Hospitals with isolation wards need to get meals, medicine and supplies to patients without sending a nurse in each time. They need a delivery cart robot that a nurse steers from a telephone over Wi-Fi, seeing and speaking with patients through it. Patients and staff unload it by hand. It is wiped and sprayed with disinfectant between rounds.

Anyone beside the cart must be able to stop it by hand, following ISO 13850, and it must stop by itself if the telephone link drops. With a flat battery, one person must be able to free the wheels without tools and push it away.

We are a small stainless sheet and tube workshop. We build to order, usually one cart per hospital and about 20 a year. There is no money for dedicated tooling, and our deburring tumbler takes pieces only up to 300 mm long. This is a middle-priced product, so hospitals must be able to renew worn parts from ordinary trade stock.

| Need | Target or limit |
|---|---|
| Payload | 100 kg in all, the heavy goods lowest; 15 kg on each higher level |
| Goods | three 400 x 300 x 220 mm boxes, each removable without moving another |
| Cart's own mass | 70 kg at most |
| Length x width x height | 950 x 550 x 1,600 mm at most |
| Turning on the spot | within a 1.5 m circle |
| Speed on the level | at least 0.4 m/s |
| Ramp | 1:12, fully loaded |
| Door strips | 10 mm high, from rest |
| Running time | 2 hours at an average of 70 W, on 24 V |
| Camera lens | at least 1.2 m above the floor |
| Protection of the electrics | IP54 |

The designer's answer:

## What ramp and load ask of the wheels

At the mass limit the loaded cart weighs 170 kg, or 1,668 N. A 1:12 ramp pulls back with 138 N and rolling resistance, at a coefficient of 0.02, adds 33 N. On 180 mm wheels, two driven wheels need 171 x 0.09 / 2 = 7.7 N m each. That sets the continuous rating.

## Turning inside 1.5 m

I weigh two driven wheels with trailing casters against a steered axle. With a 528 mm wheelbase and 45 degrees of lock, a steered cart's far corner sweeps a radius of about 970 mm, which is too much. Two independently driven wheels spin the cart about the middle of their axle. The rack's far corner is then 640 mm back and 200 mm out, so it sweeps 670 mm.

The drive wheels stand outside a 400 mm wide base. This leaves its inside free for gearmotors, and the cart is 489 mm wide over the axle screws.

## Keeping both drive wheels on the floor

Four wheels on a stiff welded frame rock on an uneven floor, and a drive wheel may lose its grip. I therefore mount both casters on a beam that rocks about the cart's long axis. It turns 3 degrees each way, so one caster can stand 220 x tan 3° = 11.5 mm above the other before the beam meets its stop.

The casters are 100 mm across and 125 mm high. A 125 mm wheel with the same height above it would need 150 mm, but the caster well's roof is at 136.5 mm.

In reverse the casters swing toward the drive wheels and carry most, about 1,000 N together. The rear frame rail brings this in from both sides: 500 N x 180 mm = 90 N m. Its 25 x 25 x 1.5 tube has a section modulus of about 970 mm³, so it sees about 93 MPa. Stainless 304 yields at about 200 MPa.

## Drives that can be let go

Separate motors, axles and bearings would have to be aligned across welded plates. A bought wheelchair gearmotor brings its own 20 mm wheel shaft, bearings for 100 kg, brake and freewheel clutch. Its 0.38 N m through 50:1 at 55% efficiency gives 10 N m, above the 7.7 needed. At 50 rpm the cart runs at 0.47 m/s. Each gearmotor bolts to a 4 mm plate that takes the torque in its own plane.

Two arms and a bar behind the front door turn both clutches together. A switch watches one arm and blocks the drives while the bar is up. The freed cart then needs about 33 N to push on the level.

## An open rack that stands on the frame

A closed cabinet would add about 1.5 m² of 1 mm sheet, or 12 kg, and hide the goods. An open rack of 40 mm square tube with 1 mm walls has three shelves. The rear posts leave 320 mm between them for a 300 mm box, and the lower two levels have 294 and 259 mm of height.

The bottom shelf lies on three cross tubes of 30 x 15 x 1 mm. Even if one took all 980 N, spread over its 320 mm, the moment would be 39 N m and the stress about 60 MPa. The upper shelves have no such bearers, as 15 kg in a box stresses their 1 mm sheet, spanning 320 mm, to 94 MPa at most.

The hood's thin deck should not carry goods. Four 3 mm feet hold the rack clear of it, and M8 bolts run through sleeves into uprights on the frame. Each bolt has 2.5 mm of play all round, which absorbs the scatter between two weldments.

A separate 25.4 mm mast against the rack's front end carries the camera and hides its lead.

## A hood that seals and still lifts off

Access panels over each motor would add seams to seal. I use one welded 1.2 mm hood with 86 mm slots over the axles, so it lifts off past the wheels. A dry lip seal on the chassis closes the 2.3 mm gap. Foam rings close the deck round the rack's feet.

A front door gives access to fuses, plugs and freewheel bar. It is 2.5 mm thick because one latch must hold its whole gasket. A hatch on the left lets the batteries slide out on their tray.

## Power, stopping and leads

Two 12 V, 12 Ah batteries hold 288 Wh. Two hours at 70 W take 140 Wh, about half. The drive current passes a 30 A fuse and two contactors to two 20 A drivers, each limited to 14 A, which gives 25 N m at the wheel.

Four latching stop buttons, one on each rack post and all in series, feed a two-channel safety relay. With buttons on the left posts alone, someone on the right would have to reach round the rack. Opening the relay drops both contactors and closes both brakes. The controller's program must also stop the cart after half a second without a command.

The camera lead runs down the mast. The stop lead links the posts through the top bars and a tube across the front, and goes down the left front post. Each ends in an M8 plug that passes a 16 mm deck grommet and is plugged in through the door. The antenna sits outside the metal hood.

## Twenty a year without tooling

Nearly all made metal is stainless 304, to stand disinfectant. Frame and rack are sawn tube, and plates are laser-cut and folded. The hood's corners are rolled, and bosses are turned. Wheel hubs are turned aluminium, and the electronics plate is folded aluminium. Gaskets are cut foam.

Most small flat parts are tumbled. Sheets too large for the tumbler have their exposed edges broken by 0.3 mm on the grinder. On the battery tray and its guide, a note asks for this on every cut edge, and on the hood it asks for it round the door opening, where hands reach in. Most welds are TIG, and the stainless parts are passivated. Wheels, casters, gearmotors, batteries, switches and fasteners are bought.

## Assembly and service

The chassis is welded first, then takes caster beam, gearmotors, freewheel bar and the wired electronics plate. The lip seal goes on, and the hood comes down and is screwed through slots. Wheels and rack follow, then the rack's leads, buttons and camera. The strapped batteries slide in last.

Batteries, fuses and rack leads can be renewed with the rack in place. For a motor, the rack, hood, electronics plate, wheel, freewheel bar and arm must come off.

## Check against the brief

- **Payload:** calculated stresses are 60 MPa in a bearer and 93 MPa in the rear rail; shocks at door strips and fatigue at the welds must still be worked out, and a load test must confirm the whole path.
- **Goods:** met, one box per shelf.
- **Own mass:** about 55 kg by estimate; to be weighed.
- **Size:** met at 829 x 489 x 1,413 mm, over camera, axle screws and rack.
- **Turning:** met, 1.35 m circle over the rear stop buttons.
- **Speed:** met by rating, 0.47 m/s.
- **Ramp:** drive torque met, 10 against 7.7 N m; holding on the brakes is to be tested.
- **Door strips:** missed from rest. At 155 kg, with the cart's own weight taken at mid-length, the casters carry 820 N going forward. A 10 mm step needs 0.75 x 820 = 615 N, while the tyres grip with 0.7 x 701 = 491 N. From rest it climbs about 7 mm forward and 4 mm in reverse. A run-up carries 17 J against the 8 J needed to lift the casters, so 10 mm should go forward at speed; to be tested. Larger casters and more weight on the drive wheels must cure this within the 2 x 25 / 0.09 = 556 N that the motors can push; both have to be worked out, and the caster well must become higher and longer.
- **Running time:** met with new batteries: at 3 A they give about three quarters of nominal, 216 against 140 Wh; to be tested with aged batteries.
- **Camera lens:** met, 1.38 m.
- **Telephone:** the camera has microphone and speaker; steering, picture and speech are to be tested on ward Wi-Fi. It looks forward only, so a rear camera must be added for reversing.
- **IP54:** open; camera, charge socket and door latch have no IP rating and must become rated types, then the whole cart is to be tested.
- **Disinfectant:** open; chlorine can pit 304, so the hospital must name its agents before the materials are released.
- **Manual stop:** met in reach, with a button on each post, 1.14 m up, where ISO 13850 asks for 0.6 to 1.7 m; its yellow background is missing, so the bare button plates must be made yellow; stopping a loaded cart with them is to be tested.
- **Lost link:** to be tested.
- **Freeing the wheels:** needs no tools or power, but fingers have only about 21 mm between the door opening's sill and the bar, so the grip is to be tested with gloves. The freed cart has no brake and must stay on level floors. Lifting the bar must set a spring brake on both drive wheels that can stop the loaded cart on a 1:12 ramp and lets go only while a lever on the rack is held.
- **Worn parts:** wheels, casters, bushes, batteries and switches are bought types; supply of a gearmotor with this brake, clutch and encoder is to be confirmed.
- **Cost:** not costed; bought parts and shop hours must be priced before release.

There is no bumper or obstacle sensor, so safe driving depends on the nurse's view. A contact bumper round the cart, clear of door and hatch, must open the safety relay; the stopping distance sets its depth, and 121 mm of length and 61 mm of width are left, but at full width the 1.5 m turning circle allows only 57 mm of it behind the rack. The rack's rear corners lie 670 mm from the axle's middle and the wheels 223 mm, so the corners can swing at 1.4 m/s: turning and reversing must be slowed until the cart stops within the bumper's depth. Small casters were the price of the low, compact base, and larger ones will cost some of it.

The model below still lacks the larger casters, the spring brake, the bumper, the rear camera, the yellow button plates and the IP-rated camera, charge socket and door latch, and each holds up its release. Next:

1. Size the casters and place the weight.
2. Choose the IP-rated parts, and add the rear camera and the yellow button plates.
3. Draw brake and bumper, and test them and the stop buttons on a loaded cart.

design.py (build123d, millimetres) builds the pieces and their assembly, and ends with product, the parts list, where each made piece names the folder of its shop programs. Its other words: bodies: what moves as one, the first standing still; joins: how the copies of a body hold; joints: a tree, each at 0 in the pose drawn; after: joints that move first; holds_by: the pair that keeps a setting, or hand, or load; stops: copies that meet at the end of a range; rolls: how it runs on the floor; cables: drawn only; order: each copy with the way it comes from, and how far; show: about six seconds of the product at work; along: threaded on before the wire is fixed; in_place: wound, tied or threaded where it sits; carries: the load of its use; yearly: how many are made in a year; spec: the ratings, loads, sizes and flows of such a product; drives: what moves each axis; tools: tool points with their payload. Part 1 of 3:

FILE: design.py
"""Remote-controlled ward delivery cart: a welded stainless rack on a hooded base with two driven wheels and two casters.

X runs toward the drive wheels and Y to the cart's left; the origin is on the floor under the middle of the base.
"""
import math

from build123d import *


# Hood; heights on it are from its lower edge
BASE_LENGTH, BASE_WIDTH, CORNER_R = 710, 400, 70
CLEARANCE, HOOD_HEIGHT = 45, 250
SKIN = 1.2
EDGE_BREAK = 0.3  # x 45 degrees, ground where a hand meets the cut edge of a sheet that is too large to tumble; for all cut edges of battery tray and guide, and for the outer edge of the hood's door opening, this note stands instead of a drawn break
DECK_Z = CLEARANCE + HOOD_HEIGHT
CORNER_X, CORNER_Y = BASE_LENGTH / 2 - CORNER_R, BASE_WIDTH / 2 - CORNER_R
SEAM_X = -280
WALL_SCREW_XS, WALL_SCREW_UP = [-220 + 105 * i for i in range(4)], 20
WALL_SLOT, WALL_WASHER = (11, 8), 2  # the deck on the uprights alone sets the height; the screws have 3 of play up and down, 1.5 along
AXLE_SLOT = 86  # behind each wheel, so that the hood lifts off
SEAL_GAP = 2.3  # between hood and chassis; coned bosses behind the screws lead the skirt in and keep it so
WALL_BOSS_D, WALL_BOSS_FACE, WALL_BOSS_LENGTH, WALL_BOSS_THREAD = 18, 14, 10, 8.5
SEAL_WIDTH, SEAL_FOOT, SEAL_LIP, LIP_PRESS = 9, 1, 2, 0.5  # a dry lip seal, stuck to the chassis only
SEAL_UPS = {"front": 8.5, "side": 35.5, "rear": 83}  # it passes above the screws, whose slots so stay outside it
SWITCH_AT, SOCKET_AT = (-108, 200), (112, 46)
RESET_AT = (138, 200)  # on the left wall, below the stop buttons
METER_AT, BUZZER_AT, ANTENNA_AT = [(y, 180) for y in (-70, 0, 70)]  # on the rear wall
VENT_ATS, VENT_BORE = [(0, 118), (0, 228)], 15  # battery air in and out at the rear, EN 62485
PANEL_HOLE, SOCKET_HOLE, M12_HOLE, VENT_HOLE = 22.3, 16.2, 12.2, 20.2  # IEC 60947-5-1 22 and 16 mm, M12 and M20
SIDES = (-1, 1)  # right, left

# Door
DOOR_WIDTH, DOOR_HEIGHT, DOOR_THICK, DOOR_GAP = 180, 236, 2.5, 3
OPENING_WIDTH, OPENING_HEIGHT, OPENING_UP, OPENING_R = 124, 170, 132, 16
DOOR_FRAME, DOOR_FRAME_THICK = (182, 196), 2
GASKET_BAND, FOAM = 5, 5  # soft EPDM sponge, ASTM D1056 2A1 (20 kPa at a quarter), behind the door and under the mast
HINGE_LENGTH, HINGE_LEAF, LEAF_THICK, KNUCKLE_D, KNUCKLES = 225, 16, 0.8, 4, 9
HINGE_X, HINGE_Y = BASE_LENGTH / 2 + 2.2, DOOR_WIDTH / 2 + 2.5
DOOR_X = BASE_LENGTH / 2 + DOOR_GAP
DOOR_SWING = 155
LOCK_AT = (-43, 196)
LOCK_LENGTH, LOCK_FLATS, LOCK_SQUARE, LOCK_WING = 12, 14, 7, (4, 26, 12)
CAM_THICK, CAM_REACH, CAM_WIDTH, CAM_RAMP = 3, 32, 24, (10, 2)

# Hatch in the left wall, through which the battery tray slides out
HATCH, HATCH_X, HATCH_UP = (300, 118), -65, 174
HATCH_FOAM, HATCH_GAP, HATCH_SCREW_OUT, HATCH_LAP = 6, 4.3, 15, 23
HATCH_TOP_LAP, HATCH_LIP = 10, 15  # a folded lip stiffens the cover's top edge, so that no boss stands by the deck's seam
HATCH_END_PITCH, HATCH_SILL_PITCH = 100, 90
BOSS_D, BOSS_HOLE, BOSS_HEAD_D, BOSS_LENGTH, BOSS_THREAD, BOSS_RUN_OUT = 9, 9.2, 12, 5, 6, 1.3  # passes the side rail by 2.5
HATCH_SCREW_ATS = [*((i * (HATCH[0] / 2 + HATCH_SCREW_OUT), j * HATCH_END_PITCH / 2) for i in SIDES for j in SIDES),
                   *((i * HATCH_SILL_PITCH, -HATCH[1] / 2 - HATCH_SCREW_OUT) for i in (-1, 0, 1))]

# Rack; heights on it are from its underside
RACK_FOOT = 3  # holds the rack clear of the deck, so that its load goes straight into the uprights
RACK_Z = DECK_Z + RACK_FOOT
RACK_LENGTH, RACK_WIDTH, RACK_HEIGHT, RACK_X = 650, 400, 895, -85
POST, TOP_BAR, END_BAR_WIDTH, END_BAR_HEIGHT = 40, 20, 15, 30
RACK_WALL, SHELF_THICK, SHELF_INSET = 1, 1, 5
SHELF_GAP = 2  # round each post, for the scatter and shrinkage of the welded ladders; spray drains there
SHELF_UPS = (40, 375, 675)
RAIL_D, RAIL_UP = 16, 110
RAIL_WALL = 1.5
BAR_LENGTH, CROSS_LENGTH = RACK_LENGTH - 2 * POST, RACK_WIDTH - 2 * POST
POST_XS, POST_Y = [RACK_X + s * (RACK_LENGTH - POST) / 2 for s in SIDES], (RACK_WIDTH - POST) / 2
BEARER_XS = [RACK_X + 155 * i for i in (-1, 0, 1)]  # more end bars bear the bottom shelf, clear of the deck
RACK_BOLT_XS = (-255, 175)
SLEEVE_D, SLEEVE_WALL, SLEEVE_HOLE = 16, 1.5, 16.2  # takes the bolt's pull through the thin bar to the foot
RACK_BOLT_HOLE = SLEEVE_D - 2 * SLEEVE_WALL  # 2.5 of play all round an M8 bolt, for the scatter of the weldments
RACK_FOOT_D, RACK_WASHER_D, RACK_WASHER = 24, 25, 3
FOOT_SEAL_D, FOOT_FOAM = 36, 4  # foam ring stuck under the rack round each foot, squeezed by a quarter on the plain deck
STOP_UP, STOP_DEPTH = 840, 18  # a stop button on the outer face of each post, at hand height as ISO 13850 asks
BUTTON_PLATE, BUTTON_PLATE_THICK, BUTTON_SCREWS = (36, 76), 2, 54  # the button's nut is tightened on this plate at the bench
BUTTON_HOLE, BUTTON_FOAM = 30, 2  # the post passes the nut; the rivet nuts' heads stop the gasket's squeeze at a third
BUTTON_KEY, BUTTON_KEY_TOP = 3.2, 24.1  # key notch of IEC 60947-5-1, measured from the hole's far side
LEAD_HOLE, LEAD_ASIDE, LEAD_UP, FOOT_HOLE = 10, 9, RACK_HEIGHT - 13, 23  # the buttons' leads run through the top bars, across the front and down the left front post
PLUG_DEPTH, PLUG_GRIP = 6, 0.4  # push-in caps close the tubes that leads are drawn through

# Mast and camera
MAST_D, MAST_WALL, MAST_Y, MAST_HEIGHT = 25.4, 1.2, 110, 1010
FOOT_THICK, MAST_GAP = 2, 3  # the rack's bolts draw the foot onto its foam ring
MAST_X, MAST_Z = RACK_X + RACK_LENGTH / 2 + MAST_D / 2, DECK_Z + MAST_GAP
FOOT_D = 80
MAST_SEAL_D, MAST_SEAL_BORE = 44, 28
DECK_HOLE, DECK_HOLE_ATS = 20, [(MAST_X, MAST_Y), (POST_XS[1], POST_Y)]
DECK_GROMMET_BORE = 16  # each lead is let down its tube, plug first, once the rack is bolted on
MAST_LENGTH = MAST_HEIGHT - FOOT_THICK - SKIN
ARM_UP, ARM_HOLE, ARM_START = 992, 16.2, 8
CAMERA_X, PLATFORM, PLATFORM_HEIGHT, PLATFORM_R = 385, 60, 16, 4
PLATFORM_THICK, ARM_END_X = 2, CAMERA_X - 10  # the arm runs on under the platform
ARM_LENGTH, ARM_Z = ARM_END_X - MAST_X - ARM_START, MAST_Z + ARM_UP
PLATFORM_Z = ARM_Z + RAIL_D / 2 + PLATFORM_THICK
BALL_D, BALL_UP, LENS_D, LENS_SEAT = 68, 79, 22, 28
PLUG_HOLE, CAMERA_SOCKET_X, CAMERA_PLUG_D = 10, 15, 8
TRIPOD_D, TRIPOD_DEPTH, TRIPOD_SCREW = 6.35, 5.5, 6.35  # ISO 1222, 1/4-20: the screw stands 4.35 out of the platform
CARTON, CARTON_ATS = (225, 180, 62), [(-203, -65), (-135, -55), (-130, -50)]

# Chassis
CHASSIS_INSET = SKIN + SEAL_GAP  # from the hood's outside
CHASSIS_END, CHASSIS_SIDE = BASE_LENGTH / 2 - CHASSIS_INSET, BASE_WIDTH / 2 - CHASSIS_INSET
FLOOR, PLATE = 1.5, 4
FLOOR_Z = CLEARANCE + FLOOR
FLANGE_HEIGHT, END_FLANGE, WELL_X = 32, 244, -180
SIDE_FLANGE_START, SIDE_FLANGE_END, SIDE_FLANGE_HEIGHT = -235, 174, 42
TUBE, TUBE_WALL = 25, 1.5
FRAME_X, FRAME_Z, CROSS_X = 290, 138, 0
FRAME_TOP = FRAME_Z + TUBE
UPRIGHT_LENGTH = DECK_Z - SKIN - PLATE - FRAME_TOP
DRIVE_PLATE_WIDTH, DRIVE_PLATE_HEIGHT = 110, 109
CORNER_FLANGE_HEIGHT, CORNER_FLANGE_R = 30, CORNER_R - CHASSIS_INSET
BRIDGE_Z, BRIDGE_INSET, RISER_PLAY = FRAME_Z - FLOOR, CHASSIS_INSET + FLOOR, 0.5  # the caster well's roof lies under the frame
BRIDGE_FLANGE_HEIGHT, BRIDGE_FLANGE_LEG = 20, 25
SPINE_LENGTH = FRAME_X - TUBE / 2 + WELL_X - 2 * FLOOR

# Casters: the largest pair that swings inside the hood
CASTER_X, CASTER_Y = -268, 110
CASTER_D, CASTER_WIDTH, CASTER_HEIGHT, TRAIL = 100, 32, 125, 30
CASTER_HOLES, CASTER_PLATE = (60, 80), 3  # EN 12532 top plate, 80 x 100
CASTER_STUD_LENGTH, CASTER_STUD_HOLE = 20, 8.2  # the studs pass through the beam and are welded on top, so that no bead lies under the plates

# Both casters stand on a beam that rocks about X, so that a twisted floor leaves each drive wheel its load
BEAM_LENGTH, BEAM_WIDTH, BEAM_THICK = 320, 94, 3
BEAM_END_DEPTH, BEAM_DEPTH, BEAM_BELLY = 20, 40, 36
PIVOT_D, PIVOT_HOLE, PIVOT_DROP = 12, 12.2, 19  # below the casters' plates
PIVOT_Z = CASTER_HEIGHT - PIVOT_DROP
PIVOT_TUBE_D, PIVOT_TUBE_HOLE, PIVOT_TUBE_LENGTH = 18, 18.2, 99  # with both bushes, 1 of end play in the yoke
BUSH_D, BUSH_LENGTH, BUSH_FLANGE_D, BUSH_FLANGE = 14, 12, 20, 1  # ISO 3547 flanged bush
YOKE_LENGTH, YOKE_WIDTH, YOKE_SHOULDER, YOKE_EYE = 110, 80, 22, 30
YOKE_DROP = BRIDGE_Z - PIVOT_Z
ROCK = 3  # each way, until the beam's end meets the roof under the end rail: one caster then stands 11.5 above the other

# Drive wheels
AXLE_X, WHEEL_D, WHEEL_WIDTH, RIM_D, TRACK = 230, 180, 36, 146, 446
AXLE_Z = WHEEL_D / 2
HUB_FLANGE_D, HUB_FLANGE, WHEEL_PCD = 64, 6, 50
HUB_D, HUB_SPIGOT_D, WEB, TYRE_SEAT_D = 32, 31.9, 10, 140

# Drives; places along the axle are measured outward from the drive plate's outer face
AXLE_D, COLLAR_D, SLIP = 20, 25, 0.02  # the gearmotor's own shaft carries the wheel; a slip fit in the hub
NOSE_D, NOSE_OUT, PILOT_HOLE = 49.8, 16, 50
GEAR_FLANGE_D, GEAR_FLANGE, DRIVE_PCD = 80, 12, 68
GEAR_CASE, GEAR_WIDTH, GEAR_AT, WORM_OFFSET = 80, 56, -62, 31
GEAR_Y = CHASSIS_SIDE + GEAR_AT
HUB_AT, WHEEL_AT = NOSE_OUT + 1, TRACK / 2 - CHASSIS_SIDE
WEB_FACE = 8  # from the wheel's middle
HUB_LENGTH = WHEEL_AT + WEB_FACE + HUB_FLANGE - HUB_AT
AXLE_IN, AXLE_OUT = -80, HUB_AT + HUB_LENGTH - 0.5
END_THREAD, END_DRILL = 16, 21
KEY, KEY_LENGTH, KEY_DEPTH, KEYWAY_TOP = 6, 16, 3.5, 12.8  # DIN 6885 A 6 x 6
WHEEL_KEY_AT = (HUB_AT + AXLE_OUT) / 2
MOTOR_D, MOTOR_FACE, MOTOR_LENGTH, BRAKE_LENGTH = 63, -50, 118, 36
ENCODER_D, ENCODER_LENGTH = 32, 10
OUTLET_OFFSET, OUTLET_REACH, ENCODER_REACH = 6, 36, 21  # where the flying leads leave motor, brake and encoder, toward the cart's middle
MOTOR_TAIL_X, MOTOR_Z = AXLE_X + MOTOR_FACE - MOTOR_LENGTH, AXLE_Z + WORM_OFFSET
LEAD_IN = 0.5

# Freewheel: lifting the bar behind the door turns both gearmotors' clutch spindles, which frees the shafts from the worm wheels
SPINDLE_D, SPINDLE_SQUARE, SPINDLE_THREAD, RELEASE_AT = 16, 10, 12, -100
RELEASE_THICK, RELEASE_WIDTH, RELEASE_EYE, RELEASE_WASHER = 3, 18, 24, 1.6
RELEASE_REACH, RELEASE_RISE, RELEASE_SWING = 100, 18, 20
RELEASE_BAR_D, RELEASE_THREAD, RELEASE_DRILL = 12, 12, 16
RELEASE_BAR_LENGTH = 2 * (CHASSIS_SIDE + RELEASE_AT - RELEASE_THICK)
SENSOR_X, SENSOR_GAP, SENSOR_LENGTH = 298, 1.5, 45  # a proximity switch faces the left arm only while the wheels are in gear
SENSOR_Y = CHASSIS_SIDE + RELEASE_AT + SENSOR_GAP
BRACKET_Y, BRACKET_WIDTH, BRACKET_FOOT, BRACKET_HEIGHT, BRACKET_R = 116, 26, 22, 57, 5

# Batteries: strapped and wired in their tray on the bench; the tray slides in a guide across the frame
BATTERY_X, BATTERY = -125, (98, 151, 95)
BATTERY_Y = BATTERY[1] / 2
TRAY_LENGTH, TRAY_WIDTH, TRAY_HEIGHT, TRAY_THICK = 105, 309, 40, 1.5
TRAY_WINGS, TRAY_SCREW_X, TRAY_SCREW_UP = 156, 68, 14
GRIP_LIP, GRIP_SLOT = 34, (76, 20)
GUIDE_LENGTH, GUIDE_WIDTH, GUIDE_HEIGHT, GUIDE_WALL_END = TRAY_LENGTH + 2 * (TRAY_THICK + 2), 370, 12, 120
GUIDE_TAB, GUIDE_TAB_Y = 24, TRAY_WIDTH / 2 - 2 * TRAY_THICK
TRAY_Z = FRAME_TOP + TRAY_THICK
PAD_LENGTH, PAD_WIDTH, PAD_THICK, PAD_SQUEEZE = 98, 302, 3, 0.8
BATTERY_Z = TRAY_Z + TRAY_THICK + PAD_THICK - PAD_SQUEEZE
STRAP_WIDTH, STRAP_THICK, STRAP_SLOT, STRAP_BAR = 25, 1.5, (32, 5), 10
STRAP_SLOT_UP = TRAY_HEIGHT - STRAP_BAR - STRAP_SLOT[1] / 2
TAB, BATTERY_TABS = (6.3, 5, 6), {"+": (30, -60, 98), "-": (-30, -60, 98)}
LINK_FUSE, LINK_FUSE_UP, LINK_FUSE_EAR = (44, 34, 16), 32, 9

# Electronics; each terminal is given on its own unit
PANEL_THICK, PANEL_LENGTH, PANEL_WIDTH, PANEL_LIP = 2, 314, 324, 14
PANEL_X, PANEL_Z = (CROSS_X + FRAME_X) / 2, FRAME_TOP + PANEL_THICK
PANEL_STUDS = [(x, s * 60) for x in (CROSS_X, FRAME_X) for s in SIDES]
GROMMET_HOLE, GROMMET_BORE, GROMMET_ATS = 40, 32, [*((MOTOR_TAIL_X, s * 46) for s in SIDES), (195, 60)]  # the motors' plugs, 8 x 18, pass
RACK_SOCKET_ATS, RACK_SOCKET_HEIGHT, RACK_SOCKET_DEPTH = {"mast": (264, 66), "stop": (238, 66)}, 9, 12  # IEC 61076-2-104 M8, reached through the door
RACK_PLUG_D, RACK_PLUG_LENGTH = 12, 36
EAR = 4
PACK_SOCKET_AT, PACK_SOCKET_EARS, PACK_SOCKET_HEIGHT = (18, 30), 56, 18
PACK_SOCKET_TERMINALS = {"+": (13, 9, 22), "-": (13, -9, 22)}
PACK_PLUG_X, PACK_PLUG_NOSE, PACK_PLUG_GRIP = -8, (12, 22, 10), (16, 26, 25)
PACK_PLUG_TERMINALS = {pole: (PACK_PLUG_X, y, PACK_SOCKET_HEIGHT + PACK_PLUG_GRIP[2]) for pole, y in (("+", 5.5), ("-", -5.5))}
FUSE_BLOCK_AT, FUSE_BLOCK_EARS, BLADE_PITCH = (259, 0), 86, 9.3
FUSE_YS, FUSE_X, FUSE_BLOCK_HEIGHT = {"drive": -9, "control": -27, "charge": 9}, 7, 22
FUSE_TERMINALS = {"in": (0, 27, 30), **{name: (-15, y, 25) for name, y in FUSE_YS.items()}}
CONTACTOR_ATS, CONTACTOR_EARS = [(205, 0), (156, 0)], 56
CONTACTOR_TERMINALS = {"in": (10, -9, 46), "out": (-10, -9, 46), "coil": (-10, 11, 46), "mirror": (10, 11, 46)}
RESISTOR_AT, RESISTOR_EARS, RESISTOR_TERMINALS = (198, -68), 44, {"in": (0, 8, 18), "out": (0, -8, 18)}
RELAY_AT, RELAY_EARS, RELAY = (226, -100), 96, (22.5, 82, 80)
RELAY_TERMINALS = {name: (0, 13 * (2.5 - k), RELAY[2] + 4) for k, name in enumerate(("stop", "mirror", "reset", "out", "+", "-"))}
STRIP_AT, STRIP_EARS, STRIP_PITCH, STRIP_WAYS = (115, 0), 112, 12, 8
STRIP_TERMINALS = {(way, row): (7 * row, STRIP_PITCH * (way - (STRIP_WAYS + 1) / 2), 16) for way in range(1, STRIP_WAYS + 1) for row in SIDES}
CONVERTER_ATS, CONVERTER_EARS = [(22, -105), (222, 115)], 60
CONVERTER_TERMINALS = {"+": (8, -8, 23), "-": (8, -17, 23), "out": (0, 16, 23)}
DRIVER_ATS, DRIVER_SIZE, DRIVER_HOLES = [(150, s * 115) for s in SIDES], (66, 56), (58, 48)
DRIVER_TERMINALS = {"+": (-25, 14, 14), "-": (-25, 5, 14), "motor": (-25, -10, 14), "signal": (27, 0, 10)}
BOARD_AT, BOARD_SIZE, BOARD_HOLES, BOARD_THICK, BOARD_R, BOARD_HOLE = (50, 114), (120, 76), (110, 66), 1.6, 3, 3.2
BOARD_SOCKETS = {"supply": (-44, -31), "sense": (-33, -31), "right brake": (-22, -31), "left brake": (-11, -31), "right encoder": (3, -31),
                 "left encoder": (19, -31), "first coil": (33, -31), "second coil": (44, -31), "right driver": (53, -13), "left driver": (53, 13),
                 "freewheel": (43, 30), "safe": (-53, -12), "buzzer": (-53, 2), "antenna": (8, 29)}
STANDOFF, STANDOFF_HOLE = 10, 4.2
BOARD_Z = FRAME_TOP + STANDOFF
UNITS = [(FUSE_BLOCK_AT, FUSE_BLOCK_EARS), (STRIP_AT, STRIP_EARS), (PACK_SOCKET_AT, PACK_SOCKET_EARS), (RESISTOR_AT, RESISTOR_EARS), (RELAY_AT, RELAY_EARS),
         *((at, CONTACTOR_EARS) for at in CONTACTOR_ATS), *((at, CONVERTER_EARS) for at in CONVERTER_ATS)]
UNIT_SCREWS = [(x, y + s * ears / 2) for (x, y), ears in UNITS for s in SIDES]
BOARD_SCREWS = [(x + i * a / 2, y + j * b / 2) for (x, y), (a, b) in ((BOARD_AT, BOARD_HOLES), *((at, DRIVER_HOLES) for at in DRIVER_ATS))
                for i in SIDES for j in SIDES]
CLIP_XS, CLIP_Z = (-65, -205), FRAME_Z + TUBE / 2

# Fasteners
CLEAR = {3: 3.4, 4: 4.5, 5: 5.5, 6: 6.6, 8: 9}  # ISO 273 medium
CLINCH_HOLE, STUD_HOLE, WELD_NUT_HOLE, RIVET_NUT_HOLE = 5.4, 5, 10.5, 7
RIVET_NUT_HEAD = 1.3
STUD_FLANGE_D, STUD_FLANGE, STUD_FLANGE_HOLE = 6.5, 0.8, 7.5  # ISO 13918 PT M5; the electronics plate passes over the flanges and lies on the frame

ON = (Align.CENTER, Align.CENTER, Align.MIN)
UNDER = (Align.CENTER, Align.CENTER, Align.MAX)
ALONG_X, ALONG_Y, UPSIDE_DOWN = (0, 90, 0), (-90, 0, 0), (180, 0, 0)


# ---------------------------------------------------------------- stock and sections

def box_tube(width, height, wall, length):
    with BuildPart() as tube:
        with BuildSketch():
            RectangleRounded(width, height, 2 * wall)
            RectangleRounded(width - 2 * wall, height - 2 * wall, wall, mode=Mode.SUBTRACT)
        extrude(amount=length)
    return tube.part


def ring(outside, bore, length):
    with BuildPart() as part:
        with BuildSketch():
            Circle(outside / 2)
            Circle(bore / 2, mode=Mode.SUBTRACT)
        extrude(amount=length)
    return part.part


def mitred_rail(length):
    """Frame tube with both ends at 45 degrees; length is along its axis, and +Y is the long side."""
    with BuildPart() as rail:
        with Locations((0, 0, -length / 2 - TUBE)):
            add(box_tube(TUBE, TUBE, TUBE_WALL, length + 2 * TUBE))
        for s in SIDES:
            split(bisect_by=Plane((0, 0, s * length / 2), z_dir=(0, 1, -s)))
    return rail.part


def base_plan(inset):
    """The base's outline, so far inside the hood's outer face."""
    with BuildSketch() as plan:
        RectangleRounded(BASE_LENGTH - 2 * inset, BASE_WIDTH - 2 * inset, CORNER_R - inset)
    return plan.sketch


def base_band(inset, thick, height, x_from, x_to):
    """An upright band that follows the base's outline between two places along X."""
    with BuildPart() as band:
        with BuildSketch():
            add(base_plan(inset))
            add(base_plan(inset + thick), mode=Mode.SUBTRACT)
            with Locations(((x_from + x_to) / 2, 0)):
                Rectangle(x_to - x_from, 2 * BASE_WIDTH, mode=Mode.INTERSECT)
        extrude(amount=height)
    return band.part


def folded(path, thick):
    """Section of a sheet with square bends, inside radius one thickness; the metal lies left of the path."""
    points = [Vector(p) for p in path]
    lefts = [(b - a).normalized().rotate(Axis.Z, 90) * thick for a, b in zip(points, points[1:])]
    across = [p + n for p, n in zip(points, [lefts[0], *(a + b for a, b in zip(lefts, lefts[1:])), lefts[-1]])]
    with BuildSketch() as section:
        Polygon(*points, *reversed(across), align=None)
        for k in range(1, len(points) - 1):
            radii = (2 * thick, thick) if lefts[k - 1].cross(lefts[k]).Z > 0 else (thick, 2 * thick)
            for corner, radius in zip((points[k], across[k]), radii):
                fillet(section.vertices().sort_by_distance(corner)[0], radius)
    return section.sketch


def relief_depth(thick):
    """From a flange's outer face to just past its bend."""
    return 2 * thick + 1


def turned(profile):
    """A solid of revolution about Z from (diameter, z) corners."""
    with BuildPart() as part:
        with BuildSketch(Plane.XZ):
            Polygon(*[(d / 2, z) for d, z in profile], align=None)
        revolve(axis=Axis.Z)
    return part.part


def rims(part, *places):
    """The circular edges at these (diameter, z)."""
    return [e for e in part.edges().filter_by(GeomType.CIRCLE)
            if any(abs(2 * e.radius - d) < 0.001 and abs(e.arc_center.Z - z) < 0.001 for d, z in places)]


# ---------------------------------------------------------------- rack

def make_left_rear_post():
    with BuildPart() as post:
        add(box_tube(POST, POST, RACK_WALL, RACK_HEIGHT - 2 * RACK_WALL))
        with BuildSketch(Plane.XZ):
            with Locations((0, STOP_UP - RACK_WALL)):
                Circle(BUTTON_HOLE / 2)
                with GridLocations(0, BUTTON_SCREWS, 1, 2):
                    Circle(RIVET_NUT_HOLE / 2)
        extrude(amount=-POST, mode=Mode.SUBTRACT)
        with BuildSketch(Plane.YZ):
            with Locations((-LEAD_ASIDE, LEAD_UP - RACK_WALL)):
                Circle(LEAD_HOLE / 2)
        extrude(amount=POST, mode=Mode.SUBTRACT)
    return post.part


def make_left_front_post():
    """One more hole lets the lead to the right posts into the tube across the front."""
    with BuildPart() as post:
        mirror(make_left_rear_post(), Plane.YZ)
        with BuildSketch(Plane.XZ):
            with Locations((LEAD_ASIDE, LEAD_UP - RACK_WALL)):
                Circle(LEAD_HOLE / 2)
        extrude(amount=POST, mode=Mode.SUBTRACT)
    return post.part


def make_right_rear_post():
    with BuildPart() as post:
        mirror(make_left_rear_post(), Plane.XZ)
    return post.part


def make_right_front_post():
    with BuildPart() as post:
        mirror(make_left_front_post(), Plane.XZ)
    return post.part


def button_pad(thick, middle_hole, screw_hole):
    with BuildPart() as pad:
        with BuildSketch():
            RectangleRounded(*BUTTON_PLATE, 5)
        extrude(amount=thick)
        Hole(middle_hole / 2)
        with GridLocations(0, BUTTON_SCREWS, 1, 2):
            Hole(screw_hole / 2)
    return pad.part


def make_button_plate():
    with BuildPart() as plate:
        add(button_pad(BUTTON_PLATE_THICK, PANEL_HOLE, CLEAR[6]))  # play for the rivet nuts
        Box(BUTTON_KEY, BUTTON_KEY_TOP - PANEL_HOLE / 2, BUTTON_PLATE_THICK, align=(Align.CENTER, Align.MIN, Align.MIN), mode=Mode.SUBTRACT)
    return plate.part


def make_button_gasket():
    return button_pad(BUTTON_FOAM, BUTTON_HOLE, 11)


def make_post_cap():
    with BuildPart() as cap:
        with BuildSketch():
            RectangleRounded(POST, POST, 2 * RACK_WALL)
        extrude(amount=RACK_WALL)
    return cap.part


def make_post_foot():
    with BuildPart() as foot:
        add(make_post_cap())
        Hole(FOOT_HOLE / 2)
    return foot.part


def make_post_plug():
    across = POST - 2 * RACK_WALL + PLUG_GRIP
    with BuildPart() as plug:
        add(make_post_cap())
        with BuildSketch():
            RectangleRounded(across, across, 1.5)
            RectangleRounded(across - 6, across - 6, 1.5, mode=Mode.SUBTRACT)
        extrude(amount=-PLUG_DEPTH)
        chamfer(plug.faces().sort_by(Axis.Z)[0].outer_wire().edges(), 2 * LEAD_IN)
    return plug.part


def make_shelf_bar():
    return box_tube(POST, POST, RACK_WALL, BAR_LENGTH)


def make_bottom_bar():
    with BuildPart() as bar:
        add(make_shelf_bar())
        for way, hole in ((1, SLEEVE_HOLE), (-1, RACK_BOLT_HOLE)):  # sleeve from below, bolt from above
            with BuildSketch(Plane.YZ):
                with Locations(*[(0, x - RACK_X + BAR_LENGTH / 2) for x in RACK_BOLT_XS]):
                    Circle(hole / 2)
            extrude(amount=way * POST, mode=Mode.SUBTRACT)
    return bar.part


def make_bolt_sleeve():
    return ring(SLEEVE_D, RACK_BOLT_HOLE, POST - RACK_WALL)


def make_rack_foot():
    return ring(RACK_FOOT_D, RACK_BOLT_HOLE, RACK_FOOT)


def make_foot_seal():
    return ring(FOOT_SEAL_D, RACK_FOOT_D, FOOT_FOAM)


def make_top_bar():
    return box_tube(TOP_BAR, POST, RACK_WALL, BAR_LENGTH)


def make_cross_bar():
    return box_tube(TOP_BAR, POST, RACK_WALL, CROSS_LENGTH)


def make_end_bar():
    return box_tube(END_BAR_WIDTH, END_BAR_HEIGHT, RACK_WALL, CROSS_LENGTH)


def make_guard_rail():
    return ring(RAIL_D, RAIL_D - 2 * RAIL_WALL, BAR_LENGTH)


def make_upper_shelf():
    front = RACK_LENGTH / 2
    with BuildPart() as shelf:
        with BuildSketch() as plan:
            Rectangle(BAR_LENGTH - 2 * SHELF_GAP, RACK_WIDTH - 2 * SHELF_INSET)
            with Locations((SHELF_INSET / 2, 0)):
                Rectangle(RACK_LENGTH - SHELF_INSET, CROSS_LENGTH - 2 * SHELF_GAP)
            fillet(plan.vertices(), 2)
        extrude(amount=SHELF_THICK)
        chamfer(shelf.edges().group_by(Axis.Z)[-1], EDGE_BREAK)
        with BuildSketch(Plane.XZ):  # of the lower edges, only the front one lies on no bar
            Polygon((front - EDGE_BREAK, 0), (front, 0), (front, EDGE_BREAK), align=None)
        extrude(amount=RACK_WIDTH / 2, both=True, mode=Mode.SUBTRACT)
    return shelf.part


def make_bottom_shelf():
    with BuildPart() as shelf:
        add(make_upper_shelf())
        with Locations(*[(x - RACK_X, s * POST_Y) for x in RACK_BOLT_XS for s in SIDES]):
            Hole(RACK_BOLT_HOLE / 2)
    return shelf.part


def make_mast():
    with BuildPart() as mast:
        add(ring(MAST_D, MAST_D - 2 * MAST_WALL, MAST_LENGTH))
        with BuildSketch(Plane.YZ):
            with Locations((0, ARM_UP - FOOT_THICK)):
                Circle(ARM_HOLE / 2)
        extrude(amount=MAST_D, mode=Mode.SUBTRACT)
    return mast.part


def make_mast_foot():
    return ring(FOOT_D, FOOT_HOLE, FOOT_THICK)


def make_mast_seal():
    return ring(MAST_SEAL_D, MAST_SEAL_BORE, FOAM)


def make_mast_cap():
    plug = MAST_D - 2 * MAST_WALL + PLUG_GRIP
    return turned([(0, 0), (plug - 6, 0), (plug - 6, -PLUG_DEPTH), (plug - 2, -PLUG_DEPTH), (plug, 1 - PLUG_DEPTH), (plug, 0), (MAST_D, 0),
                   (MAST_D, SKIN), (0, SKIN)])


def make_camera_arm():
    return ring(RAIL_D, RAIL_D - 2 * RAIL_WALL, ARM_LENGTH)


def make_camera_platform():
    half = PLATFORM / 2
    with BuildPart() as platform:
        section = folded([(-half, PLATFORM_HEIGHT), (-half, 0), (half, 0), (half, PLATFORM_HEIGHT)], PLATFORM_THICK)
        extrude(Plane.YZ * section, amount=half, both=True)
        fillet(platform.edges().filter_by(Axis.Y).group_by(Axis.Z)[-1], PLATFORM_R)
        Hole(CLEAR[6] / 2)  # 1/4-20 camera screw, ISO 1222
        with Locations((CAMERA_SOCKET_X, 0)):
            Hole(PLUG_HOLE / 2)
    return platform.part


# ---------------------------------------------------------------- hood

def skirt_edges(wall):
    """The inner and outer edge of a wall's lower rim."""
    return [e for e in wall.edges().group_by(Axis.Z)[0] if e.length > 2 * SKIN]


def axle_slot_edges(wall):
    """The edges of both axle slots, on the hood's outside."""
    return [e for e in wall.edges() if abs((e @ 0.5).Y) > (BASE_WIDTH - SKIN / 2) / 2 and abs((e @ 0.5).X - AXLE_X) < AXLE_SLOT / 2 + SKIN
            and 0 < (e @ 0.5).Z < WHEEL_D]


def hatch_edges(wall):
    """The outer and inner edge of the hatch opening."""
    return [e for e in wall.edges() if (e @ 0.5).Y > BASE_WIDTH / 2 - 2 * SKIN and e.length > 2 * SKIN
            and abs((e @ 0.5).X - HATCH_X) < HATCH[0] / 2 + 1 and abs((e @ 0.5).Z - HATCH_UP) < HATCH[1] / 2 + 1]


def make_front_wall():
    with BuildPart() as wall:
        add(base_band(0, SKIN, HOOD_HEIGHT - SKIN, SEAM_X, BASE_LENGTH))
        with BuildSketch(Plane.XZ):
            with Locations(*[(x, WALL_SCREW_UP) for x in WALL_SCREW_XS]):
                SlotOverall(*WALL_SLOT, rotation=90)
            with Locations((AXLE_X, 0)):
                SlotCenterToCenter(2 * (AXLE_Z - CLEARANCE), AXLE_SLOT, rotation=90)
        extrude(amount=BASE_WIDTH, both=True, mode=Mode.SUBTRACT)
        with BuildSketch(Plane.XZ):
            with Locations((HATCH_X, HATCH_UP)):
                RectangleRounded(*HATCH, OPENING_R)
                with Locations(*HATCH_SCREW_ATS):
                    Circle(BOSS_HOLE / 2)
            with Locations(RESET_AT):
                Circle(PANEL_HOLE / 2)
        extrude(amount=-BASE_WIDTH, mode=Mode.SUBTRACT)
        with BuildSketch(Plane.YZ):
            with Locations((0, OPENING_UP)):
                RectangleRounded(OPENING_WIDTH, OPENING_HEIGHT, OPENING_R)
            with Locations(SWITCH_AT):
                Circle(PANEL_HOLE / 2)
            with Locations(SOCKET_AT):
                Circle(SOCKET_HOLE / 2)
        extrude(amount=BASE_LENGTH, mode=Mode.SUBTRACT)
        chamfer(skirt_edges(wall) + axle_slot_edges(wall) + hatch_edges(wall), EDGE_BREAK)
    return wall.part


def make_rear_wall():
    with BuildPart() as wall:
        add(base_band(0, SKIN, HOOD_HEIGHT - SKIN, -BASE_LENGTH, SEAM_X))
        with BuildSketch(Plane.YZ):
            with Locations(METER_AT, BUZZER_AT):
                Circle(PANEL_HOLE / 2)
            with Locations(ANTENNA_AT):
                Circle(M12_HOLE / 2)
            with Locations(*VENT_ATS):
                Circle(VENT_HOLE / 2)
        extrude(amount=-BASE_LENGTH, mode=Mode.SUBTRACT)
        chamfer(skirt_edges(wall), EDGE_BREAK)
    return wall.part


def make_deck():
    with BuildPart() as deck:
        extrude(base_plan(0), amount=SKIN)
        chamfer(deck.edges().group_by(Axis.Z)[-1], EDGE_BREAK)
        with Locations(*RACK_BOLTS):
            Hole(RACK_BOLT_HOLE / 2)
        with Locations(*DECK_HOLE_ATS):
            Hole(DECK_HOLE / 2)
    return deck.part


def make_door():
    with BuildPart() as door:
        with BuildSketch():
            RectangleRounded(DOOR_WIDTH, DOOR_HEIGHT, 3)
        extrude(amount=DOOR_THICK)
        with BuildSketch():
            with Locations((LOCK_AT[0], LOCK_AT[1] - HOOD_HEIGHT / 2)):  # double-D hole of a 16 mm cam lock
                Circle(SOCKET_HOLE / 2)
                Rectangle(LOCK_FLATS + 0.2, SOCKET_HOLE + 1, mode=Mode.INTERSECT)
        extrude(amount=DOOR_THICK, mode=Mode.SUBTRACT)
    return door.part


def gasket(width, height, thick):
    with BuildPart() as rim:
        with BuildSketch():
            RectangleRounded(width + 2 * GASKET_BAND, height + 2 * GASKET_BAND, OPENING_R + GASKET_BAND)
            RectangleRounded(width, height, OPENING_R, mode=Mode.SUBTRACT)
        extrude(amount=thick)
    return rim.part


def make_door_frame():
    with BuildPart() as frame:
        with BuildSketch():
            RectangleRounded(*DOOR_FRAME, OPENING_R)
            RectangleRounded(OPENING_WIDTH, OPENING_HEIGHT, OPENING_R, mode=Mode.SUBTRACT)
        extrude(amount=DOOR_FRAME_THICK)
    return frame.part


def make_door_gasket():
    return gasket(OPENING_WIDTH, OPENING_HEIGHT, FOAM)


def make_hatch_gasket():
    return gasket(*HATCH, HATCH_FOAM)


def blind_boss(length, head_d, head, thread_depth):
    """Seal-welded round its shank, and blind, so that no water follows the M5 thread; its head is the stop for the sheet that is screwed on."""
    with BuildPart() as boss:
        add(turned([(0, -length), (BOSS_D, -length), (BOSS_D, 0), (head_d, 0), (head_d, head), (0, head)]))
        chamfer(rims(boss, (BOSS_D, -length)), LEAD_IN)
        with Locations((0, 0, head)):
            CounterBoreHole(4.2 / 2, 5 / 2, thread_depth, thread_depth + BOSS_RUN_OUT)
    return boss.part


def make_hatch_boss():
    return blind_boss(BOSS_LENGTH, BOSS_HEAD_D, HATCH_GAP, BOSS_THREAD)


def make_wall_boss():
    with BuildPart() as boss:
        add(blind_boss(WALL_BOSS_LENGTH, WALL_BOSS_D, SEAL_GAP, WALL_BOSS_THREAD))
        chamfer(rims(boss, (WALL_BOSS_D, SEAL_GAP)), (WALL_BOSS_D - WALL_BOSS_FACE) / 2)
    return boss.part


def make_hatch_cover():
    top = HATCH[1] / 2 + HATCH_TOP_LAP
    with BuildPart() as cover:
        section = folded([(-HATCH[1] / 2 - HATCH_LAP, 0), (top, 0), (top, HATCH_LIP)], SKIN)
        extrude(Plane.YZ * section, amount=HATCH[0] / 2 + HATCH_LAP, both=True)
        corners = cover.edges().filter_by(Axis.Z).group_by(Axis.Y)[0] + cover.edges().filter_by(Axis.Y).group_by(Axis.Z)[-1]
        fillet(corners, HATCH_LAP - HATCH_SCREW_OUT)
        chamfer(cover.edges().filter_by(Axis.X).group_by(Axis.Y)[0], EDGE_BREAK)  # runs on round the whole outline
        with Locations(*HATCH_SCREW_ATS):
            Hole(CLEAR[6] / 2)  # play for the welded bosses
    return cover.part


def seal_run(width):
    """The seal's way as seen from the side: round the bridge, down its flange's leg, above the screws, over the axle slot and round the front."""
    step, axle, arch = WELL_X - BRIDGE_FLANGE_LEG / 2, AXLE_Z - CLEARANCE, (AXLE_SLOT + SEAL_WIDTH) / 2 + 2
    rear, side, front = (SEAL_UPS[name] for name in ("rear", "side", "front"))
    with BuildSketch() as run:
        with Locations((AXLE_X, axle)):
            Circle(arch + width / 2)
            Circle(arch - width / 2, mode=Mode.SUBTRACT)
            Rectangle(WHEEL_D, WHEEL_D, align=(Align.CENTER, Align.MAX), mode=Mode.SUBTRACT)
        for corners in ([(-BASE_LENGTH, rear), (step, rear), (step, side), (AXLE_X - arch, side), (AXLE_X - arch, axle - width / 2)],
                        [(AXLE_X + arch, axle - width / 2), (AXLE_X + arch, front), (BASE_LENGTH, front)]):
            for (x0, up0), (x1, up1) in zip(corners, corners[1:]):
                with Locations(((x0 + x1) / 2, (up0 + up1) / 2)):
                    Rectangle(abs(x1 - x0) + width, abs(up1 - up0) + width)
    return run.sketch


def make_hood_seal():
    """One closed ring, mitred and bonded at its corners. The lip stands 6 free and points down, so that the hood slides over it; drawn as it sits"""
    with BuildPart() as seal:
        for width, height in ((SEAL_WIDTH, SEAL_FOOT), (SEAL_LIP, SEAL_GAP + LIP_PRESS)):
            with BuildPart():
                add(base_band(CHASSIS_INSET - height, height, HOOD_HEIGHT, -BASE_LENGTH, BASE_LENGTH))
                extrude(Plane.XZ * seal_run(width), amount=BASE_WIDTH, both=True, mode=Mode.INTERSECT)
    return seal.part


# ---------------------------------------------------------------- chassis

def make_floor_pan():
    depth = relief_depth(FLOOR)
    with BuildPart() as pan:
        with BuildSketch():
            add(base_plan(CHASSIS_INSET))
            split(bisect_by=Plane.YZ.offset(WELL_X))
            with Locations(*[(WELL_X, s * CHASSIS_SIDE) for s in SIDES]):
                Rectangle(2 * (SIDE_FLANGE_END + FLOOR - WELL_X), 2 * depth, mode=Mode.SUBTRACT)
            with Locations((CHASSIS_END, 0)):
                Rectangle(2 * depth, END_FLANGE + 2 * FLOOR, mode=Mode.SUBTRACT)
        extrude(amount=FLOOR)
        between_flanges = [e for e in pan.edges().group_by(Axis.Z)[0]
                           if e.center().X > SIDE_FLANGE_END + depth and abs(e.center().Y) > END_FLANGE / 2 + depth]
        chamfer(between_flanges, EDGE_BREAK)
        sides = folded([(-CHASSIS_SIDE, SIDE_FLANGE_HEIGHT), (-CHASSIS_SIDE, 0), (CHASSIS_SIDE, 0), (CHASSIS_SIDE, SIDE_FLANGE_HEIGHT)], FLOOR)
        extrude(Plane.YZ.offset(WELL_X) * sides, amount=SIDE_FLANGE_END - WELL_X)
        with Locations(*[(WELL_X, s * (CHASSIS_SIDE - FLOOR / 2), depth) for s in SIDES]):  # the flanges run on past the caster well
            Box(WELL_X - SIDE_FLANGE_START, FLOOR, SIDE_FLANGE_HEIGHT - depth, align=(Align.MAX, Align.CENTER, Align.MIN))
        in_well = [e for e in pan.edges() if e.center().X < WELL_X - depth and e.center().Z < SIDE_FLANGE_HEIGHT - depth and e.length > 2 * FLOOR]
        chamfer(in_well, EDGE_BREAK)
        front = folded([(CORNER_X, 0), (CHASSIS_END, 0), (CHASSIS_END, FLANGE_HEIGHT)], FLOOR)
        extrude(Plane.XZ * front, amount=END_FLANGE / 2, both=True)
        with BuildSketch(Plane.XZ):
            with Locations(*[(x, WALL_SCREW_UP) for x in WALL_SCREW_XS]):
                Circle(BOSS_HOLE / 2)
        extrude(amount=BASE_WIDTH, both=True, mode=Mode.SUBTRACT)
    return pan.part


def make_caster_bridge():
    """Roof and front wall of the caster well; its origin is level with the roof's underside."""
    half, foot = BASE_WIDTH / 2 - BRIDGE_INSET, CLEARANCE - BRIDGE_Z
    with BuildPart() as bridge:
        with BuildSketch():
            add(base_plan(BRIDGE_INSET))
            split(bisect_by=Plane.YZ.offset(-CORNER_X), keep=Keep.BOTTOM)
        extrude(amount=FLOOR)
        riser = folded([(-CORNER_X, 0), (WELL_X - FLOOR, 0), (WELL_X - FLOOR, foot)], FLOOR)
        extrude(Plane.XZ * riser, amount=half, both=True)
        with Locations(*[(WELL_X, s * half, foot) for s in SIDES]):  # room for the floor's flanges
            Box(4 * FLOOR, 2 * RISER_PLAY, 2 * SIDE_FLANGE_HEIGHT, mode=Mode.SUBTRACT)
        chamfer(bridge.edges().group_by(Axis.Z)[0].sort_by(Axis.X)[0], EDGE_BREAK)
    return bridge.part


def make_corner_flange():
    """Carries the floor's rim round a front corner; its origin is at the corner's centre, half way up."""
    with BuildPart() as flange:
        with BuildSketch():
            with Locations((-CORNER_X, -CORNER_Y)):
                add(base_plan(CHASSIS_INSET))
                add(base_plan(CHASSIS_INSET + FLOOR), mode=Mode.SUBTRACT)
            with Locations((0, END_FLANGE / 2 - CORNER_Y)):
                Rectangle(BASE_LENGTH, BASE_WIDTH, align=Align.MIN, mode=Mode.INTERSECT)
        extrude(amount=CORNER_FLANGE_HEIGHT / 2, both=True)
    return flange.part


def make_bridge_flange():
    """The seal's land round the caster well, with a leg down to each of the floor's flanges; its origin is level with their top."""
    height = FRAME_Z - CLEARANCE - SIDE_FLANGE_HEIGHT
    with BuildPart() as flange:
        add(base_band(CHASSIS_INSET, FLOOR, height, -BASE_LENGTH, WELL_X))
        with Locations((WELL_X - BRIDGE_FLANGE_LEG, 0)):
            Box(BASE_LENGTH, BASE_WIDTH, height - BRIDGE_FLANGE_HEIGHT, align=(Align.MAX, Align.CENTER, Align.MIN), mode=Mode.SUBTRACT)
    return flange.part


def make_side_rail():
    return mitred_rail(2 * FRAME_X)


def make_end_rail():
    return mitred_rail(2 * POST_Y)


def make_cross_member():
    return box_tube(TUBE, TUBE, TUBE_WALL, 2 * POST_Y - TUBE)


def make_bridge_spine():
    """Lies on the roof above the yoke, from the end rail to the well's front wall."""
    return box_tube(TUBE, TUBE, TUBE_WALL, SPINE_LENGTH)


def yoke_leg():
    """Half the outline of a leg, as (y, depth below the yoke's top)."""
    return [(YOKE_WIDTH / 2, YOKE_SHOULDER), (YOKE_EYE / 2, YOKE_DROP + YOKE_EYE / 2)]


def beam_flange():
    """Half the outline of a flange, as (y, depth below the beam's top)."""
    return [(BEAM_LENGTH / 2, BEAM_END_DEPTH), (CASTER_Y, BEAM_END_DEPTH), (BEAM_BELLY / 2, BEAM_DEPTH)]


def pivot_channel(width, thick, top, outline, hole):
    """A channel along Y, open downward, with shaped flanges; its origin is on the pivot, which passes through both."""
    low = top - outline[-1][1]
    with BuildPart() as channel:
        section = folded([(width / 2, low), (width / 2, top), (-width / 2, top), (-width / 2, low)], thick)
        extrude(Plane.XZ * section, amount=outline[0][0], both=True)
        with BuildSketch(Plane.YZ):
            half = [(outline[0][0], top), *((y, top - depth) for y, depth in outline)]
            Polygon(*reversed(half), *((-y, z) for y, z in half), align=None)
            Circle(hole / 2, mode=Mode.SUBTRACT)
        extrude(amount=width, both=True, mode=Mode.INTERSECT)
    return channel.part


def make_pivot_yoke():
    return pivot_channel(YOKE_LENGTH, PLATE, YOKE_DROP, yoke_leg(), PIVOT_HOLE)


def make_caster_beam():
    top = PIVOT_DROP + BEAM_THICK
    with BuildPart() as beam:
        add(pivot_channel(BEAM_WIDTH, BEAM_THICK, top, beam_flange(), PIVOT_TUBE_HOLE))
        lower = beam.edges().filter_by(GeomType.LINE).filter_by_position(Axis.Z, -BEAM_DEPTH, top - BEAM_END_DEPTH + BEAM_THICK)
        chamfer(lower.filter_by(Axis.X, reverse=True), EDGE_BREAK)
        with Locations(*[(x - CASTER_X, y) for x, y in CASTER_STUDS]):
            Hole(CASTER_STUD_HOLE / 2)
    return beam.part


def make_pivot_tube():
    return ring(PIVOT_TUBE_D, BUSH_D, PIVOT_TUBE_LENGTH)


def make_pivot_bush():
    bore, inner = PIVOT_D + 0.06, BUSH_FLANGE - BUSH_LENGTH
    seat = BUSH_D + 0.06
    return turned([(bore, inner), (seat - 2 * LEAD_IN, inner), (seat, inner + LEAD_IN), (seat, 0), (BUSH_FLANGE_D, 0), (BUSH_FLANGE_D, BUSH_FLANGE),
                   (bore + 2 * LEAD_IN, BUSH_FLANGE), (bore, BUSH_FLANGE - LEAD_IN)])

def make_upright():
    return box_tube(TUBE, TUBE, TUBE_WALL, UPRIGHT_LENGTH)


def make_upright_cap():
    with BuildPart() as cap:
        with BuildSketch():
            RectangleRounded(TUBE, TUBE, 2 * TUBE_WALL)
        extrude(amount=PLATE)
        Hole(WELD_NUT_HOLE / 2)
    return cap.part


def make_drive_plate():
    """Joins floor and side rail and carries the gearmotor, whose torque it takes in its own plane; its origin is on the axle."""
    with BuildPart() as plate:
        with BuildSketch():
            with Locations((0, FLOOR_Z - AXLE_Z + DRIVE_PLATE_HEIGHT / 2)):
                RectangleRounded(DRIVE_PLATE_WIDTH, DRIVE_PLATE_HEIGHT, 2)
        extrude(amount=PLATE)
        Hole(PILOT_HOLE / 2)
        with PolarLocations(DRIVE_PCD / 2, 4, 45):
            Hole(CLEAR[6] / 2)
    return plate.part


def make_tray_guide():
    """A shallow channel across both side rails, with a tab on each side of its mouth for the tray's screws."""
    half, end = GUIDE_LENGTH / 2, GUIDE_WIDTH / 2
    with BuildPart() as guide:
        with BuildSketch():
            Rectangle(GUIDE_LENGTH - 2 * relief_depth(TRAY_THICK), GUIDE_WIDTH)
            with Locations((0, end)):
                Rectangle(GUIDE_LENGTH, end - GUIDE_TAB_Y - relief_depth(TRAY_THICK), align=(Align.CENTER, Align.MAX))
        extrude(amount=TRAY_THICK)
        channel = folded([(-half, GUIDE_HEIGHT), (-half, 0), (half, 0), (half, GUIDE_HEIGHT)], TRAY_THICK)
        extrude(Plane.XZ.offset(-GUIDE_WALL_END) * channel, amount=GUIDE_WALL_END + end, dir=(0, -1, 0))
        tab = folded([(GUIDE_TAB_Y, GUIDE_TAB), (GUIDE_TAB_Y, 0), (end, 0)], TRAY_THICK)
        for s in SIDES:
            extrude(Plane.YZ.offset(s * half) * tab, amount=GUIDE_TAB, dir=(s, 0, 0))
        with BuildSketch(Plane.XZ):
            with Locations(*[(s * TRAY_SCREW_X, TRAY_THICK + TRAY_SCREW_UP) for s in SIDES]):
                Circle(CLINCH_HOLE / 2)
        extrude(amount=-end, mode=Mode.SUBTRACT)
    return guide.part


def make_battery_tray():
    """The edge toward the hatch has a wing on each side for a screw, and a lip to pull it by."""
    front, depth = TRAY_WIDTH / 2, relief_depth(TRAY_THICK)
    with BuildPart() as part:
        for plane, path, run in (
                (Plane.XZ, [(-TRAY_LENGTH / 2, TRAY_HEIGHT), (-TRAY_LENGTH / 2, 0), (TRAY_LENGTH / 2, 0), (TRAY_LENGTH / 2, TRAY_HEIGHT)], TRAY_WIDTH),
                (Plane.YZ, [(-front, TRAY_HEIGHT), (-front, 0), (front, 0), (front, TRAY_HEIGHT - TRAY_THICK),
                            (front + GRIP_LIP, TRAY_HEIGHT - TRAY_THICK)], TRAY_LENGTH)):
            extrude(plane * folded(path, TRAY_THICK), amount=run / 2 - depth, both=True)
        with BuildSketch(Plane.XZ.offset(-front)):
            with Locations((0, TRAY_HEIGHT / 2)):
                RectangleRounded(TRAY_WINGS, TRAY_HEIGHT - 2 * depth, depth)
            with Locations(*[(s * TRAY_SCREW_X, TRAY_SCREW_UP) for s in SIDES]):
                Circle(CLEAR[5] / 2, mode=Mode.SUBTRACT)
        extrude(amount=TRAY_THICK)
        with BuildSketch():
            with Locations((0, front + GRIP_LIP / 2)):
                SlotOverall(*GRIP_SLOT)
        extrude(amount=TRAY_HEIGHT, mode=Mode.SUBTRACT)
        with BuildSketch(Plane.YZ):
            with Locations(*[(s * BATTERY_Y, STRAP_SLOT_UP) for s in SIDES]):
                SlotOverall(*STRAP_SLOT)
        extrude(amount=TRAY_LENGTH, both=True, mode=Mode.SUBTRACT)
        with BuildSketch(Plane.YZ):
            with Locations((0, LINK_FUSE_UP)):
                Circle(STUD_HOLE / 2)
        extrude(amount=-TRAY_LENGTH, mode=Mode.SUBTRACT)
    return part.part


def make_battery_pad():
    with BuildPart() as pad:
        with BuildSketch():
            RectangleRounded(PAD_LENGTH, PAD_WIDTH, 4)
        extrude(amount=PAD_THICK)
    return pad.part


def make_battery_strap():
    """Webbing over one battery; each end goes through a slot of the tray and back onto itself. Its origin is the tray's."""
    foot, top = TRAY_HEIGHT - STRAP_BAR - STRAP_THICK, BATTERY_Z + BATTERY[2] - TRAY_Z
    with BuildPart() as strap:
        with BuildSketch(Plane.XZ):
            with Locations((0, TRAY_HEIGHT - STRAP_BAR / 2)):
                RectangleRounded(TRAY_LENGTH + 2 * STRAP_THICK, STRAP_BAR + 2 * STRAP_THICK, STRAP_THICK)
                Rectangle(TRAY_LENGTH, STRAP_BAR, mode=Mode.SUBTRACT)
            with Locations((0, foot)):
                Rectangle(BATTERY[0] + 2 * STRAP_THICK, top - foot + STRAP_THICK, align=(Align.CENTER, Align.MIN))
                Rectangle(BATTERY[0], top - foot, align=(Align.CENTER, Align.MIN), mode=Mode.SUBTRACT)
        extrude(amount=STRAP_WIDTH / 2, both=True)
        fillet(strap.edges().filter_by(Axis.Y).group_by(Axis.Z)[-1], STRAP_THICK)
    return strap.part


def panel_holes():
    """Diameters and places of the electronics plate's holes, about the plate's middle."""
    return [(d, [(x - PANEL_X, y) for x, y in places])
            for d, places in ((STUD_FLANGE_HOLE, PANEL_STUDS), (GROMMET_HOLE, GROMMET_ATS), (M12_HOLE, RACK_SOCKET_ATS.values()),
                              (CLINCH_HOLE, UNIT_SCREWS), (STANDOFF_HOLE, BOARD_SCREWS))]


def make_electronics_plate():
    half = PANEL_WIDTH / 2
    with BuildPart() as plate:
        section = folded([(-half, PANEL_LIP), (-half, 0), (half, 0), (half, PANEL_LIP)], PANEL_THICK)
        extrude(Plane.YZ * section, amount=PANEL_LENGTH / 2, both=True)
        fillet(plate.edges().filter_by(Axis.Y).group_by(Axis.Z)[-1], 2)
        chamfer(plate.edges().filter_by(Axis.X).group_by(Axis.Z)[-1], EDGE_BREAK)  # runs on round the whole outline
        for d, places in panel_holes():
            with Locations(*places):
                Hole(d / 2)
    return plate.part


def make_controller_board():
    with BuildPart() as board:
        with BuildSketch():
            RectangleRounded(*BOARD_SIZE, BOARD_R)
        extrude(amount=BOARD_THICK)
        with GridLocations(*BOARD_HOLES, 2, 2):
            Hole(BOARD_HOLE / 2)
    return board.part


# ---------------------------------------------------------------- drives; Z points outward along the axle, Y up

def make_wheel_hub():
    spigot, shoulder = HUB_SPIGOT_D, HUB_LENGTH - HUB_FLANGE
    with BuildPart() as hub:
        add(turned([(AXLE_D, 0), (spigot, 0), (spigot, shoulder), (HUB_FLANGE_D, shoulder), (HUB_FLANGE_D, HUB_LENGTH), (AXLE_D, HUB_LENGTH)]))
        chamfer(rims(hub, (AXLE_D, 0), (spigot, 0), (HUB_FLANGE_D, HUB_LENGTH)), LEAD_IN)
        Box(KEYWAY_TOP, KEY, HUB_LENGTH, align=(Align.MIN, Align.CENTER, Align.MIN), mode=Mode.SUBTRACT)
        with PolarLocations(WHEEL_PCD / 2, 4, 45):
            Hole(CLEAR[6] / 2)
    return hub.part


def make_wheel_rim():
    half, web_back = WHEEL_WIDTH / 2, WEB_FACE - WEB
    with BuildPart() as rim:
        add(turned([(HUB_D, web_back), (HUB_FLANGE_D + 4, web_back), (76, 0), (128, 0), (132, -half), (RIM_D, -half), (RIM_D, 3 - half),
                    (TYRE_SEAT_D, 3 - half), (TYRE_SEAT_D, half - 3), (RIM_D, half - 3), (RIM_D, half), (134, half), (128, 10), (108, 9),
                    (102, 4), (76, 4), (HUB_FLANGE_D + 4, WEB_FACE), (HUB_D, WEB_FACE)]))
        fillet(rims(rim, (134, half), (128, 10), (108, 9), (102, 4)), 2)
        chamfer(rims(rim, (HUB_D, WEB_FACE)), LEAD_IN)
        with PolarLocations(WHEEL_PCD / 2, 4, 45):
            Hole(6 / 2)
    return rim.part


def make_tyre():
    half = WHEEL_WIDTH / 2
    with BuildPart() as tyre:
        add(turned([(RIM_D, -half), (WHEEL_D, -half), (WHEEL_D, half), (RIM_D, half), (RIM_D, half - 3), (TYRE_SEAT_D, half - 3),
                    (TYRE_SEAT_D, 3 - half), (RIM_D, 3 - half)]))
        fillet(rims(tyre, (WHEEL_D, -half), (WHEEL_D, half)), 9)
    return tyre.part


def make_wheel_key():
    with BuildPart() as key:
        with BuildSketch(Plane.YZ):
            SlotOverall(KEY_LENGTH, KEY, rotation=90)
        extrude(amount=KEY)
    return key.part


def make_right_gear_case():
    """Worm gear case with a flanged nose; the shaft's two ball bearings, its lip seal and the dog clutch lie inside it"""
    back, flange_back = RELEASE_AT + 2, -PLATE - GEAR_FLANGE
    with BuildPart() as case:
        with BuildSketch(Plane.XY.offset(GEAR_AT)):
            RectangleRounded(GEAR_CASE, GEAR_CASE, 22)
        extrude(amount=GEAR_WIDTH / 2, both=True)
        add(turned([(0, back), (40, back), (40, GEAR_AT), (56, GEAR_AT), (56, flange_back), (GEAR_FLANGE_D, flange_back), (GEAR_FLANGE_D, -PLATE),
                    (NOSE_D, -PLATE), (NOSE_D, NOSE_OUT), (0, NOSE_OUT)]))
        chamfer(rims(case, (NOSE_D, NOSE_OUT)), 2 * LEAD_IN)
        with Locations((MOTOR_FACE, WORM_OFFSET, GEAR_AT)):
            Cylinder(22, 92, rotation=ALONG_X, align=ON)
        Hole(SPINDLE_D / 2 + 0.05)
        with Locations((0, 0, AXLE_IN - 0.1)):
            Cylinder(COLLAR_D / 2 + 0.05, HUB_AT - AXLE_IN, align=ON, mode=Mode.SUBTRACT)
        with Locations((0, 0, GEAR_AT)):
            Cylinder(27, 16.2, mode=Mode.SUBTRACT)
        with Locations((0, 0, RELEASE_AT + 12)):
            Cylinder(12.5, 4.2, mode=Mode.SUBTRACT)
        with Locations((0, 0, -PLATE)), PolarLocations(DRIVE_PCD / 2, 4, 45):
            Hole(6 / 2, GEAR_FLANGE)
    return case.part


def make_left_gear_case():
    with BuildPart() as case:
        mirror(make_right_gear_case(), Plane.YZ)
    return case.part
